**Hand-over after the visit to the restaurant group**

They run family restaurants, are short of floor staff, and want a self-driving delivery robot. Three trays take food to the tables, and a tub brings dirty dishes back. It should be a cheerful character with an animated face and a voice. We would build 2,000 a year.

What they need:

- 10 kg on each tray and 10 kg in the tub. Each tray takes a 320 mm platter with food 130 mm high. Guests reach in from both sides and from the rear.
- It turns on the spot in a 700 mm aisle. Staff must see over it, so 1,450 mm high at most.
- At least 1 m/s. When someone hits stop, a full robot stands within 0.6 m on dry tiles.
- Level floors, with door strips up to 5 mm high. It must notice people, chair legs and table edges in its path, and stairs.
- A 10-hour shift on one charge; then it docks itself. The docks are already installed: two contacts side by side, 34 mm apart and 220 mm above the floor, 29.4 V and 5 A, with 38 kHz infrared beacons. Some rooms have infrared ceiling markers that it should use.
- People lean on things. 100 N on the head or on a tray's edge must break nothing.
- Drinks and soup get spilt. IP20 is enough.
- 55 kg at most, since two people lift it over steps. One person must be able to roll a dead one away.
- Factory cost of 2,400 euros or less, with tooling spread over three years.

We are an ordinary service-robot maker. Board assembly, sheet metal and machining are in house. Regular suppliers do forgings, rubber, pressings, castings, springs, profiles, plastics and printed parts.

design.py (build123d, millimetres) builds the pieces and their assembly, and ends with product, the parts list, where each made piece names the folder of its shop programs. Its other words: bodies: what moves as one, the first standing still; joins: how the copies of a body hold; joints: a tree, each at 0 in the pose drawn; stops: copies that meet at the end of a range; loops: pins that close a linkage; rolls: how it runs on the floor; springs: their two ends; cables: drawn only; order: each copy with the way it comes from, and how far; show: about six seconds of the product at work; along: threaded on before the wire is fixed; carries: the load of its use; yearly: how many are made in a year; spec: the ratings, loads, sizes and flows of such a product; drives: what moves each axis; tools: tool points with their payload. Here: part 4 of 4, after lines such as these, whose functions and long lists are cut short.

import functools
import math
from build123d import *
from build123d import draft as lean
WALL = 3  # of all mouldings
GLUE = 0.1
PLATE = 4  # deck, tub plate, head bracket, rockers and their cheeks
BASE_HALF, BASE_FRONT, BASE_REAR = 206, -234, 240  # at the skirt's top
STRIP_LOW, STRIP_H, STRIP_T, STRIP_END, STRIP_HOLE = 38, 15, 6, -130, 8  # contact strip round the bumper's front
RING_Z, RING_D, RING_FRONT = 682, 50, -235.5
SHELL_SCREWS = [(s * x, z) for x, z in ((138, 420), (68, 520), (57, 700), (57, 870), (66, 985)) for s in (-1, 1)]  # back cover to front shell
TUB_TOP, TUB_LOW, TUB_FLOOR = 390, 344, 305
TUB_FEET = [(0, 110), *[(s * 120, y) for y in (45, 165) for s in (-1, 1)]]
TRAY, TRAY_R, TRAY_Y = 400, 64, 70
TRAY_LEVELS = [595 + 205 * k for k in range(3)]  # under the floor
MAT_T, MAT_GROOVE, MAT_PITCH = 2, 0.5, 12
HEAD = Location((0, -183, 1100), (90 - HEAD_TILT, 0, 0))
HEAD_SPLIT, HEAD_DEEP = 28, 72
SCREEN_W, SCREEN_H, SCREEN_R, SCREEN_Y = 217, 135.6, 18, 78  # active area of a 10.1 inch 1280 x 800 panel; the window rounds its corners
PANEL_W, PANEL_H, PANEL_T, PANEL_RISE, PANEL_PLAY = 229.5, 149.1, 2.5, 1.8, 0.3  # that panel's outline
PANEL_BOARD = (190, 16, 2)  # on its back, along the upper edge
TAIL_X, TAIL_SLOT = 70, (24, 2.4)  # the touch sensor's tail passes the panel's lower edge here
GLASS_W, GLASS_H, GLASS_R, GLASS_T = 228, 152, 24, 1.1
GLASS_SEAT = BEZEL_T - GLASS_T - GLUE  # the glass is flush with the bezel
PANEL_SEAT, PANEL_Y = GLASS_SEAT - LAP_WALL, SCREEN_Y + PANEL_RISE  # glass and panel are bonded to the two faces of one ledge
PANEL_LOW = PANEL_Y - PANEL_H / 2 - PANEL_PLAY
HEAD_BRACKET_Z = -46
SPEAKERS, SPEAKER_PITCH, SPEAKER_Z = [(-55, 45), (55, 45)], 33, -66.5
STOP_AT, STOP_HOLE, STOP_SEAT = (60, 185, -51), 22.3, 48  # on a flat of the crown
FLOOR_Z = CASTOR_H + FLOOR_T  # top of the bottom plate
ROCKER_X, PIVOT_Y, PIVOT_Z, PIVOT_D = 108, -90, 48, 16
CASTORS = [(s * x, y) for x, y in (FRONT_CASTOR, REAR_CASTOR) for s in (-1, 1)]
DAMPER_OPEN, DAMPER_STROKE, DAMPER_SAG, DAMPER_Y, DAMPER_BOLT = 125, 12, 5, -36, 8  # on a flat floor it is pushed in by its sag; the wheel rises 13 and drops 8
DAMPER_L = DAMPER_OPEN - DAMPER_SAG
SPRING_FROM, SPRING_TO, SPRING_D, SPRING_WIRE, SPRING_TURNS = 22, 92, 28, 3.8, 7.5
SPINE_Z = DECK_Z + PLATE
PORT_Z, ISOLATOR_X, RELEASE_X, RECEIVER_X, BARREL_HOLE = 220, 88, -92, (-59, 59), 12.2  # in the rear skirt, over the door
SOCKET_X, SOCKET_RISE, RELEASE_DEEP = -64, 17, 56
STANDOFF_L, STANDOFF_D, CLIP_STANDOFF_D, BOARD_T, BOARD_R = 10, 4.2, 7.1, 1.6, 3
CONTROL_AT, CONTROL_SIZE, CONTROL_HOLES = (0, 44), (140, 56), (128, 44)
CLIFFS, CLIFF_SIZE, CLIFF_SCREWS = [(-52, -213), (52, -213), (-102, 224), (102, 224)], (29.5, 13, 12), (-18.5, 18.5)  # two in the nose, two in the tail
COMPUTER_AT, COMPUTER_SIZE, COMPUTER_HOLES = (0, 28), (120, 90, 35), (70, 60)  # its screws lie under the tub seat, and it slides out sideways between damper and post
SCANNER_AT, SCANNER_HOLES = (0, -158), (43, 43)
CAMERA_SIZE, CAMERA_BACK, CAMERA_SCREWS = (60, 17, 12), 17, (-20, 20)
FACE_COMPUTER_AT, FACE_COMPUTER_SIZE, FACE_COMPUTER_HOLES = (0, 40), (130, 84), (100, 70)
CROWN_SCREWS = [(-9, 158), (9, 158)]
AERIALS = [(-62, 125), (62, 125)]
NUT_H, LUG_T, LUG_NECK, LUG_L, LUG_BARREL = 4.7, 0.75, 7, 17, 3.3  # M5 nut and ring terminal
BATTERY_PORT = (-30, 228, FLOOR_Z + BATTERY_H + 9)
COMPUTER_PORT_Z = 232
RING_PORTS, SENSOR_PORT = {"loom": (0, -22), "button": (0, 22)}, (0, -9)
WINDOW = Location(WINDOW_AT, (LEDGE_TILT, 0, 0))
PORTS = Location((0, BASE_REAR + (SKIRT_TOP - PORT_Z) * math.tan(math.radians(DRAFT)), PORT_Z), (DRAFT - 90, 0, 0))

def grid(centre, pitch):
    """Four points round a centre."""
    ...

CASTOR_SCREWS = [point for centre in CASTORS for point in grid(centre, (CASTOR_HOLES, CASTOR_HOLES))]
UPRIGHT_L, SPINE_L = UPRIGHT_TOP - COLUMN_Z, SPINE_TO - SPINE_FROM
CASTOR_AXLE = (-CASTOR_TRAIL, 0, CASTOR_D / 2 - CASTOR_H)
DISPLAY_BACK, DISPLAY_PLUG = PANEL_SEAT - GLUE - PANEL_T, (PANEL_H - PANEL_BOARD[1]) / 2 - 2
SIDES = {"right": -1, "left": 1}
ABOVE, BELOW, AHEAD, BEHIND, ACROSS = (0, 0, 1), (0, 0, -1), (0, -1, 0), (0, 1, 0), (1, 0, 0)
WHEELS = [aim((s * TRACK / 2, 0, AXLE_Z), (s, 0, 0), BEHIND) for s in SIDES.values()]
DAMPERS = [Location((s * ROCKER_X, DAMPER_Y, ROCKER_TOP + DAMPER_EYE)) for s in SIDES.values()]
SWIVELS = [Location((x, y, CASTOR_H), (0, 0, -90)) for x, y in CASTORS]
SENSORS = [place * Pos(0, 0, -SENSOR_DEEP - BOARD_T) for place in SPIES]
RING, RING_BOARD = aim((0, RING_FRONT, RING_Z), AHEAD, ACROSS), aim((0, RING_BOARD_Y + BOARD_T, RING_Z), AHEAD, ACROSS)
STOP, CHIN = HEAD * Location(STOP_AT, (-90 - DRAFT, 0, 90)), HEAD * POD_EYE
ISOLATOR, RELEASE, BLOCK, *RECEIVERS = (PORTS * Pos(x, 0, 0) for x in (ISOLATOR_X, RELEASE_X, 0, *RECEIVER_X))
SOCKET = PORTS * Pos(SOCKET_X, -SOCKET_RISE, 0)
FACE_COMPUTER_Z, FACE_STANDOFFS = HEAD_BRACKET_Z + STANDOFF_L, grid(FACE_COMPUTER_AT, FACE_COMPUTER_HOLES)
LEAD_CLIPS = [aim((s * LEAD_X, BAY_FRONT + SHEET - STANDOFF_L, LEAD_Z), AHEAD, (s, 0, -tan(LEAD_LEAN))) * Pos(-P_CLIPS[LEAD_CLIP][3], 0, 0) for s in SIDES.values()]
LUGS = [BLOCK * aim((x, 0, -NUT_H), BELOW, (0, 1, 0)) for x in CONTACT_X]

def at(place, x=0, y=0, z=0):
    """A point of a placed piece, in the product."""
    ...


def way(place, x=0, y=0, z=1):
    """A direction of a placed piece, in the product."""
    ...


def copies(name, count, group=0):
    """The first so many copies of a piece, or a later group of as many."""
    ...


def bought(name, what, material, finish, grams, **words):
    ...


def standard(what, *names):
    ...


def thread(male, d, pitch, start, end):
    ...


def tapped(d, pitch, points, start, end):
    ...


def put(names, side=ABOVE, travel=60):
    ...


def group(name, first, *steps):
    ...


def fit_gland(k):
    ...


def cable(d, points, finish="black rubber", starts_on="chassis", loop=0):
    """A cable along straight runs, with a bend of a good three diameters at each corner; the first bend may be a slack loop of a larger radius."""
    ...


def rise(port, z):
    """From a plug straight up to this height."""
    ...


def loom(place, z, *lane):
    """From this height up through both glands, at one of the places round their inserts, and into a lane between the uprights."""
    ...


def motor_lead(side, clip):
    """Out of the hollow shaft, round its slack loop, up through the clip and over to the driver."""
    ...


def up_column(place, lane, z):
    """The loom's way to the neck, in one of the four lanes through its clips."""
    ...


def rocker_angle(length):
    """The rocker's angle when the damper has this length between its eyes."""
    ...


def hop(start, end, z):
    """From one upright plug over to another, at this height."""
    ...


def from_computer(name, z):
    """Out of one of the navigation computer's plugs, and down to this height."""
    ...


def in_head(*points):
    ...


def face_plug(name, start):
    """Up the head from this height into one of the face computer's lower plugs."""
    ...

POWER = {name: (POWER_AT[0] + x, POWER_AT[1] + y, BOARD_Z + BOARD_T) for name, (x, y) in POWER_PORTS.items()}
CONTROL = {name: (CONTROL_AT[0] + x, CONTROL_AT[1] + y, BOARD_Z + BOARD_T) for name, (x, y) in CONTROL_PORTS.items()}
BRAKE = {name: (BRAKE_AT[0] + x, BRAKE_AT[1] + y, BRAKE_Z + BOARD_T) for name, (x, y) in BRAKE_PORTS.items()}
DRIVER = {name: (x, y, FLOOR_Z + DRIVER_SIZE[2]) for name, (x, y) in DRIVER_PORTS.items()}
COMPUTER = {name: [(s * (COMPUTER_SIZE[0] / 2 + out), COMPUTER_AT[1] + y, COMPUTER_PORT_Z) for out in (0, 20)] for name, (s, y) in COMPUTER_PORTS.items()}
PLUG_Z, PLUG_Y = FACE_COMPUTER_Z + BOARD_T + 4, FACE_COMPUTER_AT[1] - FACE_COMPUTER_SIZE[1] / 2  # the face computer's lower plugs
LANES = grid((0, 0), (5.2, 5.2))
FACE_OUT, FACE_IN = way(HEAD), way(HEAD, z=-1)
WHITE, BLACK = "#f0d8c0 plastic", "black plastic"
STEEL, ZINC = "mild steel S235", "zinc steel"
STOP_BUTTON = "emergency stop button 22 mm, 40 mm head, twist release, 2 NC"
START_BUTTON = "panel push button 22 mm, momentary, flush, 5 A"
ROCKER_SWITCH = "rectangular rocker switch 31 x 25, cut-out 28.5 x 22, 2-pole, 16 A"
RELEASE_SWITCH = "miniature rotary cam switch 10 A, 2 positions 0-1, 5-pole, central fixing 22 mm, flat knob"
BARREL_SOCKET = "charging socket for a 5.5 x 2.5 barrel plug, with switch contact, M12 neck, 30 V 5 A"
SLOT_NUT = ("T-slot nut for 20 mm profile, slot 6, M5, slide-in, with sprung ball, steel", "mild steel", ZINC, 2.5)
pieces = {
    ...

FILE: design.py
    **bought("Battery", "lithium-ion battery pack 7S8P, 25.2 V 24 Ah, with protection board and thermistor, hard case with handle, lead with XT60 plug", "ABS", "blue plastic", 4000),
    **bought("Motor driver", "two-channel hub servo driver 24 V, 15 A a channel, CAN, separate logic supply, stop input with braking ramp", "aluminium", "black paint", 450),
    **bought("Navigation computer", "fanless ARM navigation computer with inertial sensor, 12 V 8 W", "aluminium", "aluminium", 450, threads=tapped(4, 0.7, grid((0, 0), COMPUTER_HOLES), 0, -8)),
    **bought("Laser scanner", "laser scanner 360 degrees, 25 m, class 1, 5 V 2.5 W, USB", "PC", BLACK, 110, threads=tapped(3, 0.5, grid((0, 0), SCANNER_HOLES), 0, 8)),
    **bought("Depth camera", "stereo depth camera 60 x 17 x 12, 5 V 2 W, USB", "aluminium", "black paint", 25, threads=tapped(3, 0.5, [(x, 0) for x in CAMERA_SCREWS], -CAMERA_BACK, 6 - CAMERA_BACK)),
    **bought("Ceiling camera", "infrared marker camera, 5 V 1 W, USB", "aluminium", "black paint", 25, threads=tapped(3, 0.5, CROWN_SCREWS, HEAD_BRACKET_Z + PLATE, HEAD_BRACKET_Z + PLATE + 6)),
    **bought("Face computer", "Android board computer with amplifier, Wi-Fi and 4G, 12 V 6 W", "FR4", "green", 120),
    **bought("Display", f"LCD panel 10.1 inch, 1280 x 800, outline {PANEL_W} x {PANEL_H}, active area {SCREEN_W} x {SCREEN_H}, LVDS, 3.3 V 3 W", "glass", "#a8dcf5 plastic", 190),
    **bought("Cover glass", f"toughened cover glass {GLASS_W} x {GLASS_H} x {GLASS_T}, with capacitive touch sensor on its back and flat tail", "glass", "clear", 95),
    **bought("Speaker", "voice loudspeaker 40 square, front-mounted, 4 ohm, 5 W", ZINC, ZINC, 44), **bought("Aerial", "self-adhesive film aerial 36 x 14, 2.4 and 5 GHz", "PET", BLACK, 1),
    **bought("Stop button body", STOP_BUTTON, "pa6", "yellow plastic", 14, threads=[thread(True, 22, 1.5, (0, 0, -13), (0, 0, -0.5))]),
    **bought("Stop button head", STOP_BUTTON, "pa6", "red plastic", 14), **bought("Stop button contacts", STOP_BUTTON, "pa6", "grey plastic", 28),
    **bought("Stop button nut", STOP_BUTTON, "pa6", "grey plastic", 4, threads=tapped(22, 1.5, [(0, 0)], -8, -2)),
    **bought("Start button body", START_BUTTON, "stainless steel 304", "stainless steel", 28.8, threads=[thread(True, 22, 1, (0, 0, 0), (0, 0, -16))]),
    **bought("Start button", START_BUTTON, "stainless steel 304", "stainless steel", 4.8),
    **bought("Start button nut", START_BUTTON, "nickel brass", "nickel", 5, threads=tapped(22, 1, [(0, 0)], -2, -5)),
    **bought("Isolator housing", ROCKER_SWITCH, "pa66", BLACK, 10.9), **bought("Isolator rocker", ROCKER_SWITCH, "pa66", BLACK, 3.6),
    **bought("Release switch body", RELEASE_SWITCH, "pa6", BLACK, 6, threads=[thread(True, 22, 1.5, (0, 0, -13), (0, 0, -0.5))]),
    **bought("Release switch knob", RELEASE_SWITCH, "pa6", "yellow plastic", 4), **bought("Release switch contacts", RELEASE_SWITCH, "pa6", "grey plastic", 45),
    **bought("Release switch nut", RELEASE_SWITCH, "pa6", "grey plastic", 4, threads=tapped(22, 1.5, [(0, 0)], -8, -2)),
    **bought("Charge socket", BARREL_SOCKET, "pa6, glass-filled", BLACK, 2.6, threads=[thread(True, 12, 1, (0, 0, -14), (0, 0, 0))]),
    **bought("Socket nut", BARREL_SOCKET, "brass, nickel-plated", "nickel", 2.1, threads=tapped(12, 1, [(0, 0)], -WALL - 4.3, -WALL)),
    **{name: entry for name in ("Gusset nut", "Loom clip nut") for entry in bought(name, *SLOT_NUT, threads=tapped(5, 0.8, [(0, 0)], 1, -3.6)).values()},
    **standard("DIN6799 12", "Pin clip"), **standard("STANDOFF M3x10", "Bay standoff", "Brake standoff", "Head standoff"), **standard("STANDOFF M4x10", "Clip standoff"),
    **standard("CLINCH M5", "Clinch nut"), **standard("CLINCH M4", "Door nut"), **standard("ISO7089 M4", "Seat washer"),
    **standard("ISO7040 M8", "Lower damper nut", "Upper damper nut"), **standard("ISO4032 M5", "Contact nut"),
    # Machine screws without a lock nut are bought with a locking patch on their thread
    **standard("ISO7380 M3x6", "Camera screw", "Board screw", "Brake board screw", "Face computer screw", "Cliff sensor screw"), **standard("ISO7380 M3x8", "Crown screw"), **standard("ISO7380 M3x10", "Scanner screw"),
    **standard("ISO7380 M4x8", "Driver screw", "Camera foot screw", "Door screw", "Seat screw", "Lead clip screw", "Bay screw", "Wing screw"), **standard("ISO7380 M4x10", "Computer screw"),
    **standard("ISO7380 M5x8", "Gusset screw", "Cover screw", "Loom clip screw", "Bracket screw"), **standard("ISO7380 M5x12", "Tray screw"), **standard("ISO7380 M5x16", "Neck screw"),
    **standard("ISO7380 M5x20", "Upright screw"), **standard("ISO7380 M5x55", "Spine bolt"), **standard("ISO4762 M5x10", "Arm screw"),
    **standard("ISO7380 M6x8", "Castor screw"), **standard("ISO7380 M6x10", "Cheek screw"), **standard("ISO7380 M6x12", "Saddle screw"), **standard("ISO7380 M6x16", "Post screw"),
    **standard("ISO4762 M6x20", "Cap screw"), **standard("ISO7380 M8x55", "Lower damper bolt", "Upper damper bolt"),
    **standard("TAPPING 4.2x16", "Skirt screw", "Foot screw", "Shell screw", "Nape screw", "Head screw"),
    **standard("TAPPING 2.9x9.5", "Ring board screw", "Pod screw", "Block screw"), **standard("TAPPING 2.9x6.5", "Speaker screw", "Sensor screw"),
}

ROCKER_RANGE = [rocker_angle(DAMPER_OPEN), rocker_angle(DAMPER_OPEN - DAMPER_STROKE)]
castor = lambda k: [f"Castor {part}-{k + 1}" for part in ("plate", "fork", "wheel")]

bodies, joints, stops, loops, springs, drives, rockers, dampers = {"chassis": ["Bottom plate-1"]}, [], [], [], [], [], [], []
for k, (side, s) in enumerate(SIDES.items()):
    one = lambda *names: [f"{name}-{k + 1}" for name in names]
    outside, inside = (s, 0, 0), (-s, 0, 0)
    wheel = [*one("Motor rotor", "Motor magnets", "Tyre"), *copies("Motor bearing", 2, k)]
    bodies[side + " rocker"] = [*one("Rocker", "Axle saddle", "Axle cap", "Motor stator", "Damper bracket", "Lower damper bolt", "Lower damper nut"),
                                *copies("Bush", 2, k), *copies("Bracket screw", 2, k), *[copy for name in ("Saddle screw", "Cap screw") for copy in copies(name, 4, k)]]
    bodies[side + " wheel"], bodies[side + " damper"], bodies[side + " damper rod"] = wheel, one("Damper body", "Damper spring"), one("Damper rod")
    joints += [
        {"name": side + " rocker", "type": "hinge", "on": "chassis", "moves": side + " rocker", "at": [s * ROCKER_X, PIVOT_Y, PIVOT_Z], "axis": [1, 0, 0], "range": ROCKER_RANGE,
         "holds_by": "load"},  # the floor sets it, through the tyre
        {"name": side + " wheel", "type": "hinge", "on": side + " rocker", "moves": side + " wheel", "at": at(WHEELS[k]), "axis": [1, 0, 0]},
        {"name": side + " damper", "type": "hinge", "on": "chassis", "moves": side + " damper", "at": at(DAMPERS[k], z=DAMPER_L), "axis": [1, 0, 0]},
        {"name": side + " damper rod", "type": "slide", "on": side + " damper", "moves": side + " damper rod", "at": at(DAMPERS[k], z=DAMPER_L / 2), "axis": way(DAMPERS[k])}]
    stops += [{"joint": side + " rocker", "at": end, "between": one("Damper rod", "Damper body")} for end in ROCKER_RANGE]
    loops.append({"between": [side + " damper rod", side + " rocker"], "at": at(DAMPERS[k]), "axis": [1, 0, 0]})
    springs.append({"copy": one("Damper spring")[0], "from": [side + " damper rod", at(DAMPERS[k], z=SPRING_FROM)], "to": [side + " damper", at(DAMPERS[k], z=SPRING_TO)]})
    drives.append({"joint": side + " wheel", "by": one("Motor stator", "Motor rotor"), "rated": 5, "peak": 9, "speed": 984, "brake": False})
    rockers += [
        group(side + " drive", *one("Rocker"), *[put(name, (sign, 0, 0), 15) for name, sign in zip(copies("Bush", 2, k), (-1, 1))],
              put(one("Axle saddle"), BELOW), put(copies("Saddle screw", 4, k)), put(one("Damper bracket")), put(copies("Bracket screw", 2, k), BELOW),
              put(one("Damper rod", "Damper body", "Damper spring")), put(one("Lower damper bolt"), outside), put(one("Lower damper nut"), inside, 12),
              put([*one("Motor stator"), *wheel], BELOW, 90), put(one("Axle cap"), BELOW), put(copies("Cap screw", 4, k), BELOW)),
        put(f"@{side} drive", outside, 140), put(one("Pin clip"), BELOW, 20)]
    dampers += [put(one("Upper damper bolt"), outside), put(one("Upper damper nut"), inside, 12)]

for k, name in enumerate(("front right", "front left", "rear right", "rear left")):
    bodies[name + " fork"], bodies[name + " castor"] = [f"Castor fork-{k + 1}"], [f"Castor wheel-{k + 1}"]
    joints += [{"name": name + " swivel", "type": "hinge", "on": "chassis", "moves": name + " fork", "at": at(SWIVELS[k]), "axis": [0, 0, 1]},
               {"name": name + " castor", "type": "hinge", "on": name + " fork", "moves": name + " castor", "at": at(SWIVELS[k], *CASTOR_AXLE), "axis": [1, 0, 0]}]

bodies.update({"start button": ["Start button-1"], "stop button": ["Stop button head-1"], "isolator": ["Isolator rocker-1"], "release switch": ["Release switch knob-1"]})
joints += [{"name": "start button", "type": "slide", "on": "chassis", "moves": "start button", "at": at(RING, z=2.2), "axis": way(RING, z=-1), "range": [0, 3]},
           {"name": "stop button", "type": "slide", "on": "chassis", "moves": "stop button", "at": at(STOP, z=39), "axis": way(STOP, z=-1), "range": [0, 5]},
           {"name": "isolator", "type": "hinge", "on": "chassis", "moves": "isolator", "at": at(ISOLATOR, z=1.1), "axis": way(ISOLATOR, 0, 1, 0), "range": [0, 16]},
           {"name": "release switch", "type": "hinge", "on": "chassis", "moves": "release switch", "at": at(RELEASE), "axis": way(RELEASE, z=-1), "range": [0, 90]}]

arms, trays = [], []
for k in range(len(TRAY_LEVELS)):
    arms += [put(f"Tray arm-{k + 1}", BEHIND), put(copies("Arm screw", 4, k), BEHIND, 340), put(f"Arm boot-{k + 1}", BEHIND, 340)]
    trays += [put(f"Tray-{k + 1}", BEHIND, 420), put(copies("Tray screw", 4, k)), {"put": [f"Tray mat-{k + 1}"], "path": [[0, 0, 20], [0, 420, 0]]}]

product = {
    "name": "Restaurant delivery robot with three trays and a dish tub",
    "yearly": 2000,
    "pieces": pieces,
    "bodies": bodies,
    "joins": [
        *[[name + "-1", "Front shell-1", "glue"] for name in ("Stripe", "Bow tie", "Ring diffuser")], *[[name + "-1", "Skirt-1", "glue"] for name in ("Skirt window", "Bumper strip")],
        *[[name + "-1", "Head front-1", "glue"] for name in ("Display", "Cover glass", "Chin window")], *[[name, "Head back-1", "glue"] for name in copies("Aerial", 2)],
        *[[name, shell + "-1", "glue"] for name, shell in zip(copies("Sensor window", 3), ("Back cover", "Back cover", "Head back"))], ["Battery pad-1", "Battery door-1", "glue"],
        *[[name, f"Rocker-{k + 1}", "press"] for k in range(2) for name in copies("Bush", 2, k)], *[[name, "Deck-1", "press"] for name in copies("Clinch nut", 6)],
        *[[name, "Battery bay-1", "press"] for name in (*copies("Bay standoff", 8), *copies("Clip standoff", 2), *copies("Door nut", 4))],
        *[[name, "Head bracket-1", "press"] for name in copies("Head standoff", 4)], *[[name, "Bottom plate-1", "press"] for name in copies("Brake standoff", 4)],
        *[[name, "Pivot pin-1", "snap"] for name in copies("Pin clip", 2)], ["Isolator housing-1", "Rear skirt-1", "snap"],
        *[[boot, arm, "press"] for boot, arm in zip(copies("Arm boot", 3), copies("Tray arm", 3))],
        ["Tub-1", "Tub seat-1", "rests"], *[[mat, tray, "rests"] for mat, tray in zip(copies("Tray mat", 3), copies("Tray", 3))],
    ],
    "joints": joints, "stops": stops, "loops": loops, "springs": springs, "drives": drives,
    "rolls": {"along": list(AHEAD), "wheels": [["right wheel", "Tyre-1"], ["left wheel", "Tyre-2"],
                                               *[[name, body[0]] for name, body in bodies.items() if name.endswith("castor")]]},
    "tools": [*[{"on": f"Tray-{k + 1}", "at": [0, TRAY_Y, level + WALL + MAT_T], "payload_kg": 10} for k, level in enumerate(TRAY_LEVELS)],
              {"on": "Tub-1", "at": [*TUB_FEET[0], TUB_FLOOR + WALL], "payload_kg": 10}],
    "carries": [{"on": [name], "newtons": 100} for name in (*copies("Tray", 3), "Tub-1")],
    # Rails: 25.2 V from the battery, through a 20 A fuse and the isolator, whose two 16 A poles lie side by side; then through the 30 A drive relay
    # to the motor driver, which draws 9 A at rated torque and 18 A at peak torque; it keeps peak torque for sills and gaps.
    # The driver's logic and the encoders have a feed of their own, ahead of that relay.
    # 29.4 V comes in from the dock contacts (5 A) or the socket (3.5 A), each through its diodes, and a 7 A fuse. The power board makes 12 V 3 A twice,
    # for the navigation computer (1 A) and for the head (1 A, and 0.9 A more for loud speech), and 5 V for the control board (0.5 A), which makes 3.3 V.
    # The robot takes 50 W on average, so that nine tenths of the battery's 605 Wh last 10.9 hours.
    # Each hub motor and its encoder: one channel of the motor driver, by the lead through its shaft. The driver: CAN from the control board.
    # The driver starts at 0.5 m/s2, and is limited to 1.0 m/s ahead and 0.2 m/s back.
    # Stopping: one contact of the stop button opens the driver's stop input, and the driver brakes at 1.5 m/s2, for 0.7 s at most.
    # The other takes the supply off the drive relay's coil, which a capacitor holds for 0.9 to 2.8 s more. A reset of the control board, a plug in the charge socket
    # or the release switch stops it in the same way. The control board reads the stop loop, the dock contacts, the socket's switch and the driver's supply;
    # it enables the relay only after the start button, and a resistor charges the driver's capacitors before it closes.
    # Brake board: two relays are fed from the driver's own supply, behind the drive relay, and fall only when that is under 16 V, which the motors' 10 V can't hold up.
    # They put resistors across the windings: 1.1 ohm with the windings' own, for 7.5 A and 130 N at 1.0 m/s. Two more halve that 0.7 s later,
    # so that the laden robot stops in 0.56 m, plus the relays' delay, if the supply fails. A clamp of 34 V and 4 A takes what the driver feeds back when the battery can't.
    # The release switch in the rear skirt opens both motors' brake circuits and the stop loop: with or without power, the robot then rolls with 10 to 20 N.
    # Bumper strip, cliff sensors, dock receivers and tray sensors: control board. Start button and light ring: control board, through the ring board.
    # Scanner and skirt camera: USB of the navigation computer. Chin and ceiling camera, display, touch sensor, speakers and aerials: face computer,
    # which talks to the navigation computer by Ethernet. There is no holding brake and no fan.
    # Each cable holds all the cores of its circuit, and is drawn without its plugs and without the slack at the shells
    "cables": [
        cable(6, [Vector(BATTERY_PORT) + (8, 0, 0), *[Vector(POWER["battery"]) + (0, y, 4) for y in (BATTERY_PORT[1] - POWER["battery"][1], 0)]], "red rubber"),
        cable(6, [*rise(POWER["isolator"], PORT_Z - 5), at(ISOLATOR, 0, 5.5, -46), at(ISOLATOR, 0, 5.5, -26)], "red rubber"),
        cable(6, [*rise(POWER["drive"], 212), (72, 30, 190), *rise(DRIVER["supply"], 162)[::-1]], "red rubber"),
        *[cable(3, [*rise(Vector(POWER["dock"]) + (2 * s, 0, 0), 191), at(place, LUG_L + 12, 0, LUG_BARREL / 2), at(place, LUG_L, 0, LUG_BARREL / 2)], finish)
          for place, s, finish in zip(LUGS, (-1, 1), ("black rubber", "red rubber"))],
        cable(4, [*rise(POWER["socket"], PORT_Z + 4), at(SOCKET, z=-34), at(SOCKET, z=-18.5)]),
        *[motor_lead(side, clip) for side, clip in zip(SIDES, LEAD_CLIPS)],
        cable(4, [*rise(BRAKE["right"], 150), (BRAKE["right"][0], 10, 170), *rise(DRIVER["right brake"], 170)[::-1]], "blue rubber"),
        cable(4, [*rise(BRAKE["left"], 160), (BRAKE["left"][0], 10, 182), *rise(DRIVER["left brake"], 182)[::-1]], "blue rubber"),
        cable(4, hop(POWER["brake"], BRAKE["supply"], 205), "red rubber"),
        cable(7, [at(RELEASE, 6, 0, -RELEASE_DEEP), at(RELEASE, 6, 0, -RELEASE_DEEP - 28), *rise(Vector(BRAKE["release"]) + (0, 10, 0), PORT_Z + 6)[::-1]], "blue rubber"),
        cable(3, [at(RELEASE, -6, 8, -RELEASE_DEEP), at(RELEASE, -6, 8, -RELEASE_DEEP - 20), *rise(POWER["release"], 205)[::-1]], "yellow rubber"),
        cable(4, hop(POWER["driver"], DRIVER["stop"], 196), "yellow rubber"),
        cable(4, hop(CONTROL["bus"], DRIVER["bus"], 190), "grey rubber"),
        cable(2, hop(POWER["control"], CONTROL["supply"], 194), "grey rubber"),
        cable(4, [*rise(POWER["computer"], COMPUTER_PORT_Z), (COMPUTER["supply"][1][0], POWER["computer"][1], COMPUTER_PORT_Z), *COMPUTER["supply"][::-1]]),
        cable(4, [*rise(CONTROL["serial"], 202), *from_computer("serial", 202)[::-1]], "grey rubber"),
        *[cable(3, [*rise(CONTROL[side + " dock"], 212), at(place, z=-60), at(place, z=-22)], "grey rubber") for side, place in zip(SIDES, RECEIVERS)],
        *[cable(3, [*rise(CONTROL[side + " rear cliff"], 186), (s * 88, CONTROL_AT[1], 186), *rise((x, y, FLOOR_Z + 7.5), 186)[::-1]], "grey rubber") for (side, s), (x, y) in zip(SIDES.items(), CLIFFS[2:])],
        *[cable(3, [*rise(CONTROL[side + " cliff"], 187), (s * 72, 0, 187), (s * 72, y + 40, 140), *rise((x, y, FLOOR_Z + 7.5), 140)[::-1]], "grey rubber") for (side, s), (x, y) in zip(SIDES.items(), CLIFFS)],
        cable(3, [*rise(CONTROL["bumper"], 192), (-40, -100, 192), (-40, BASE_FRONT + 10, 125), (0, BASE_FRONT + 8, 110), *[(0, BASE_FRONT + y, STRIP_LOW + STRIP_H / 2) for y in (8, -8)]]),
        cable(3, [*from_computer("scanner", 210), *loom(0, 210), *loom(0, SPINE_Z + 28), *[(0, SCANNER_AT[1] + y, SPINE_Z + z) for y, z in ((52, 28), (36, 12), (28, 12))]], "grey rubber"),
        cable(4, [*from_computer("camera", 202), (0, -140, 150), at(WINDOW, z=-CAMERA_BACK - 34), at(WINDOW, z=-CAMERA_BACK)], "grey rubber"),
        cable(5, [*rise(POWER["head"], 208), *up_column(3, LANES[3], 208), *face_plug("supply", -30)]),
        cable(5, [*from_computer("network", 198), *up_column(1, LANES[1], 198), *face_plug("network", -30)], "blue rubber"),
        cable(4, [*rise(POWER["stop"], 202), *up_column(2, LANES[0], 202), *in_head((24, -55, -56), (24, STOP_AT[1] - 39, -56)), at(STOP, 5, 13, -39)], "yellow rubber"),
        cable(4, [*rise(CONTROL["ring"], 196), *loom(7, 196, -6, -192), (0, -192, RING_Z + RING_PORTS["loom"][1]), at(RING_BOARD, *RING_PORTS["loom"])], "grey rubber"),
        cable(2.5, [at(RING, z=-37), at(RING, z=-46), at(RING, 0, RING_PORTS["button"][1], -46), at(RING_BOARD, *RING_PORTS["button"])]),
        *[cable(3, [*rise(CONTROL[f"tray {k + 1}"], 186), *loom(place, 186, x, -176), (x, -176, at(sensor, *SENSOR_PORT)[2] - 25), at(sensor, *SENSOR_PORT, -18), at(sensor, *SENSOR_PORT)])
          for k, (place, x, sensor) in enumerate(zip((6, 5), (-4, -9), SENSORS))],
        cable(3, [*rise(CONTROL["tray 3"], 186), *up_column(4, LANES[2], 186), *in_head((0, -55, -51)), at(SENSORS[2], *SENSOR_PORT, -12), at(SENSORS[2], *SENSOR_PORT)]),
        cable(3, [at(CHIN, z=-CAMERA_BACK), at(CHIN, z=-CAMERA_BACK - 30), *in_head((-45, -12, -18), (-45, -36, PLUG_Z)), *face_plug("camera", -36)], "grey rubber"),
        cable(3, in_head((32, PLUG_Y + FACE_COMPUTER_SIZE[1], PLUG_Z), (32, 162, PLUG_Z), (13, 162, PLUG_Z)), "grey rubber"),
        cable(1, in_head((32, 50, PLUG_Z + 4), (32, 50, -18), *[(32, PANEL_Y + DISPLAY_PLUG, z) for z in (-18, DISPLAY_BACK - PANEL_BOARD[2])]), "white plastic"),
        cable(0.3, in_head(*[(TAIL_X, PANEL_LOW - 0.5, z) for z in (GLASS_SEAT + GLUE, -18)], (32, 28, -18), (32, 28, PLUG_Z + 4)), "orange plastic"),
        *[cable(2.5, in_head((s * FACE_COMPUTER_SIZE[0] / 2, y, PLUG_Z), (s * 84, y, PLUG_Z), (s * 84, y, -56), (x + s * 16.8, y, -56))) for s, (x, y) in zip(SIDES.values(), SPEAKERS)],
        *[cable(1.2, in_head((x, 66, FACE_COMPUTER_Z + BOARD_T), (x, 66, -26), (1.1 * x, y, -26), (1.1 * x, y, WALL - HEAD_DEEP + 0.5))) for x, y in AERIALS],
    ],
    "order": [
        {"put": ["Bottom plate-1"]},
        put(copies("Brake standoff", 4), BELOW), *[put(castor(k), BELOW) for k in range(len(CASTORS))], put(copies("Castor screw", len(CASTOR_SCREWS)), BELOW, 90),
        group("axle", "Pivot pin-1", put("Cheek-1", (-1, 0, 0), 120), put("Cheek-2", ACROSS, 120)), put("@axle", BELOW), put(copies("Cheek screw", 4), BELOW),
        *rockers,
        put("Motor driver-1"), put(copies("Driver screw", 4)), put(copies("Cliff sensor", 4)), put(copies("Cliff sensor screw", 8)),
        group("skirt camera", "Skirt camera bracket-1", put("Depth camera-1", way(WINDOW)), put(copies("Camera screw", 2), way(WINDOW, z=-1), 12)),
        put("@skirt camera"), put(copies("Camera foot screw", 2)),
        group("bay", "Battery bay-1", put(copies("Bay standoff", 8), BELOW, 90), put(copies("Clip standoff", 2), BEHIND), put(copies("Door nut", 4), AHEAD)),
        put("@bay", ABOVE, 100), put(copies("Bay screw", 4), ABOVE, 90), put(copies("Lead clip", 2), AHEAD), put(copies("Lead clip screw", 2), AHEAD),
        put(["Power board-1", "Control board-1", "Brake board-1"]), put([*copies("Board screw", 8), *copies("Brake board screw", 4)]),  # their plugs go in from above, while the base is open
        put(copies("Post", 4), ABOVE, 140), put(copies("Post screw", 4), BELOW, 90),
        group("deck", "Deck-1", put(copies("Clinch nut", 6), BELOW), *fit_gland(1), put("Laser scanner-1"), put(copies("Scanner screw", 4), BELOW),
              put("Navigation computer-1", BELOW), put(copies("Computer screw", 4)), put(copies("Damper bracket", 2, 1), BELOW), put(copies("Bracket screw", 4, 1))),
        put("@deck"), put(copies("Post screw", 4, 1)),
        *dampers,
        put("Deck gland insert-1"), put(copies("Spine", 2)),
        group("column", "Tub plate-1", *fit_gland(2), put(copies("Upright", 2)), put(copies("Upright screw", 4), BELOW),
              put([*copies("Gusset nut", 8), *copies("Nut bar", 2), *copies("Loom clip nut", 3)], ABOVE, UPRIGHT_L),
              put("Right gusset-1", (-1, 0, 0)), put("Left gusset-1", ACROSS), put(copies("Gusset screw", 4), (-1, 0, 0), 40), put(copies("Gusset screw", 4, 1), ACROSS, 40)),
        put("@column"), put(copies("Spine bolt", 6), ABOVE, 70),
        put("Column gland insert-1"), put(copies("Loom clip", 3), AHEAD), put(copies("Loom clip screw", 3), AHEAD),  # round the loom, once it is laid
        group("front", "Front shell-1", put("Ring diffuser-1", BEHIND), put(["Stripe-1", "Bow tie-1"], AHEAD), put(["Start button body-1", "Start button-1"], AHEAD),
              put("Start button nut-1", BEHIND), put("Ring board-1", BEHIND), put(copies("Ring board screw", 2), BEHIND)),
        put("@front", AHEAD, 210), put(copies("Foot screw", 4), BEHIND), put(copies("Wing screw", 2)),
        *arms,
        group("cover", "Back cover-1", put(copies("Sensor window", 2), BEHIND), put(copies("Tray sensor board", 2), AHEAD), put(copies("Sensor screw", 4), AHEAD)),
        put("@cover", BEHIND, 380), put([*copies("Shell screw", len(SHELL_SCREWS)), *copies("Cover screw", 4)], BEHIND),
        group("head frame", "Head bracket-1", put(copies("Head standoff", 4), FACE_IN), put("Ceiling camera-1", FACE_OUT), put(copies("Crown screw", 2), FACE_IN)),
        put("@head frame"), put(copies("Neck screw", 2)),
        group("nape", "Head back-1", put([*copies("Speaker", 2), *copies("Aerial", 2)], FACE_OUT), put(copies("Speaker screw", 8), FACE_OUT),
              put("Sensor window-3", FACE_IN), put("Tray sensor board-3", FACE_OUT), put(copies("Sensor screw", 2, 2), FACE_OUT),
              put(["Stop button body-1", "Stop button head-1"], way(STOP)), put("Stop button nut-1", way(STOP, z=-1), 20), put("Stop button contacts-1", way(STOP, z=-1), 15)),
        put("@nape", BEHIND, 120), put(copies("Nape screw", 4), FACE_OUT), put("Face computer-1", FACE_OUT), put(copies("Face computer screw", 4), FACE_OUT),
        group("chin camera", "Chin camera bracket-1", put("Depth camera-2", way(CHIN)), put(copies("Camera screw", 2, 1), way(CHIN, z=-1), 12)),
        group("face", "Head front-1", put("Display-1", FACE_IN), put("Cover glass-1", FACE_OUT), put("Chin window-1", way(CHIN)),
              put("@chin camera", FACE_IN), put(copies("Pod screw", 2), FACE_IN)),
        put("@face", FACE_OUT, 90), put(copies("Head screw", 4), FACE_IN),
        group("skirt", "Skirt-1", put("Skirt window-1", way(WINDOW)), put("Bumper strip-1", AHEAD)),
        group("contacts", "Contact block-1", put(copies("Dock contact", 2), way(PORTS)), put(copies("Contact nut", 2), way(PORTS, z=-1))),
        group("rear skirt", "Rear skirt-1", put("@contacts", way(PORTS)), put(copies("Block screw", 2), way(PORTS, z=-1)),
              *[put([f"Ring terminal-{k}", f"Terminal sleeve-{k}"], way(PORTS, z=-1)) for k in (1, 2)], put(copies("Contact nut", 2, 1), way(PORTS, z=-1)),
              put(["Isolator housing-1", "Isolator rocker-1"], way(PORTS)), put(["Charge socket-1", *copies("Dock receiver", 2)], way(PORTS)),
              put(["Socket nut-1", *copies("Receiver nut", 2)], way(PORTS, z=-1)), put(["Release switch body-1", "Release switch knob-1"], way(PORTS)),
              put("Release switch nut-1", way(PORTS, z=-1)), put("Release switch contacts-1", way(PORTS, z=-1))),
        # the skirt goes on before the tub seat and comes off after it: under the tub seat lie its eight screws
        put("@skirt", AHEAD, 430), put("@rear skirt", BEHIND, 90), put(copies("Skirt screw", 8)),
        put("Tub seat-1", ABOVE, 110), put(copies("Seat washer", 4)), put(copies("Seat screw", 4)),
        *trays,
        put("Battery-1", BEHIND, 250),
        group("door", "Battery door-1", put("Battery pad-1", AHEAD)), put("@door", BEHIND), put(copies("Door screw", 4), BEHIND),
        {"put": ["Tub-1"], "path": [[0, 0, 55], [0, 320, 0]]},
    ],
    "show": [
        {"move": {"start button": 3}, "seconds": 0.3}, {"move": {"start button": 0}, "seconds": 0.3}, {"light": True, "seconds": 0.4},
        {"move": {"roll": 660}, "seconds": 2.2},
        {"move": {f"{end} {side} swivel": 180 for end in ("front", "rear") for side in SIDES}, "seconds": 0.7},
        {"move": {"roll": 0}, "seconds": 2.2},
    ],
    "spec": {"grams": 48000, "volts": 25.2, "ip": 20, "run_hours": 10,
             "loads": [{"on": "Head front-1", "newtons": 100, "way": FACE_IN, "at": at(HEAD, 0, 170)},  # a hand pushes the robot, or leans on a tray's edge
                       {"on": "Tray-3", "newtons": 100, "way": list(BELOW), "at": [TRAY / 2 - 10, TRAY_Y, TRAY_LEVELS[-1] + WALL]}]},
}
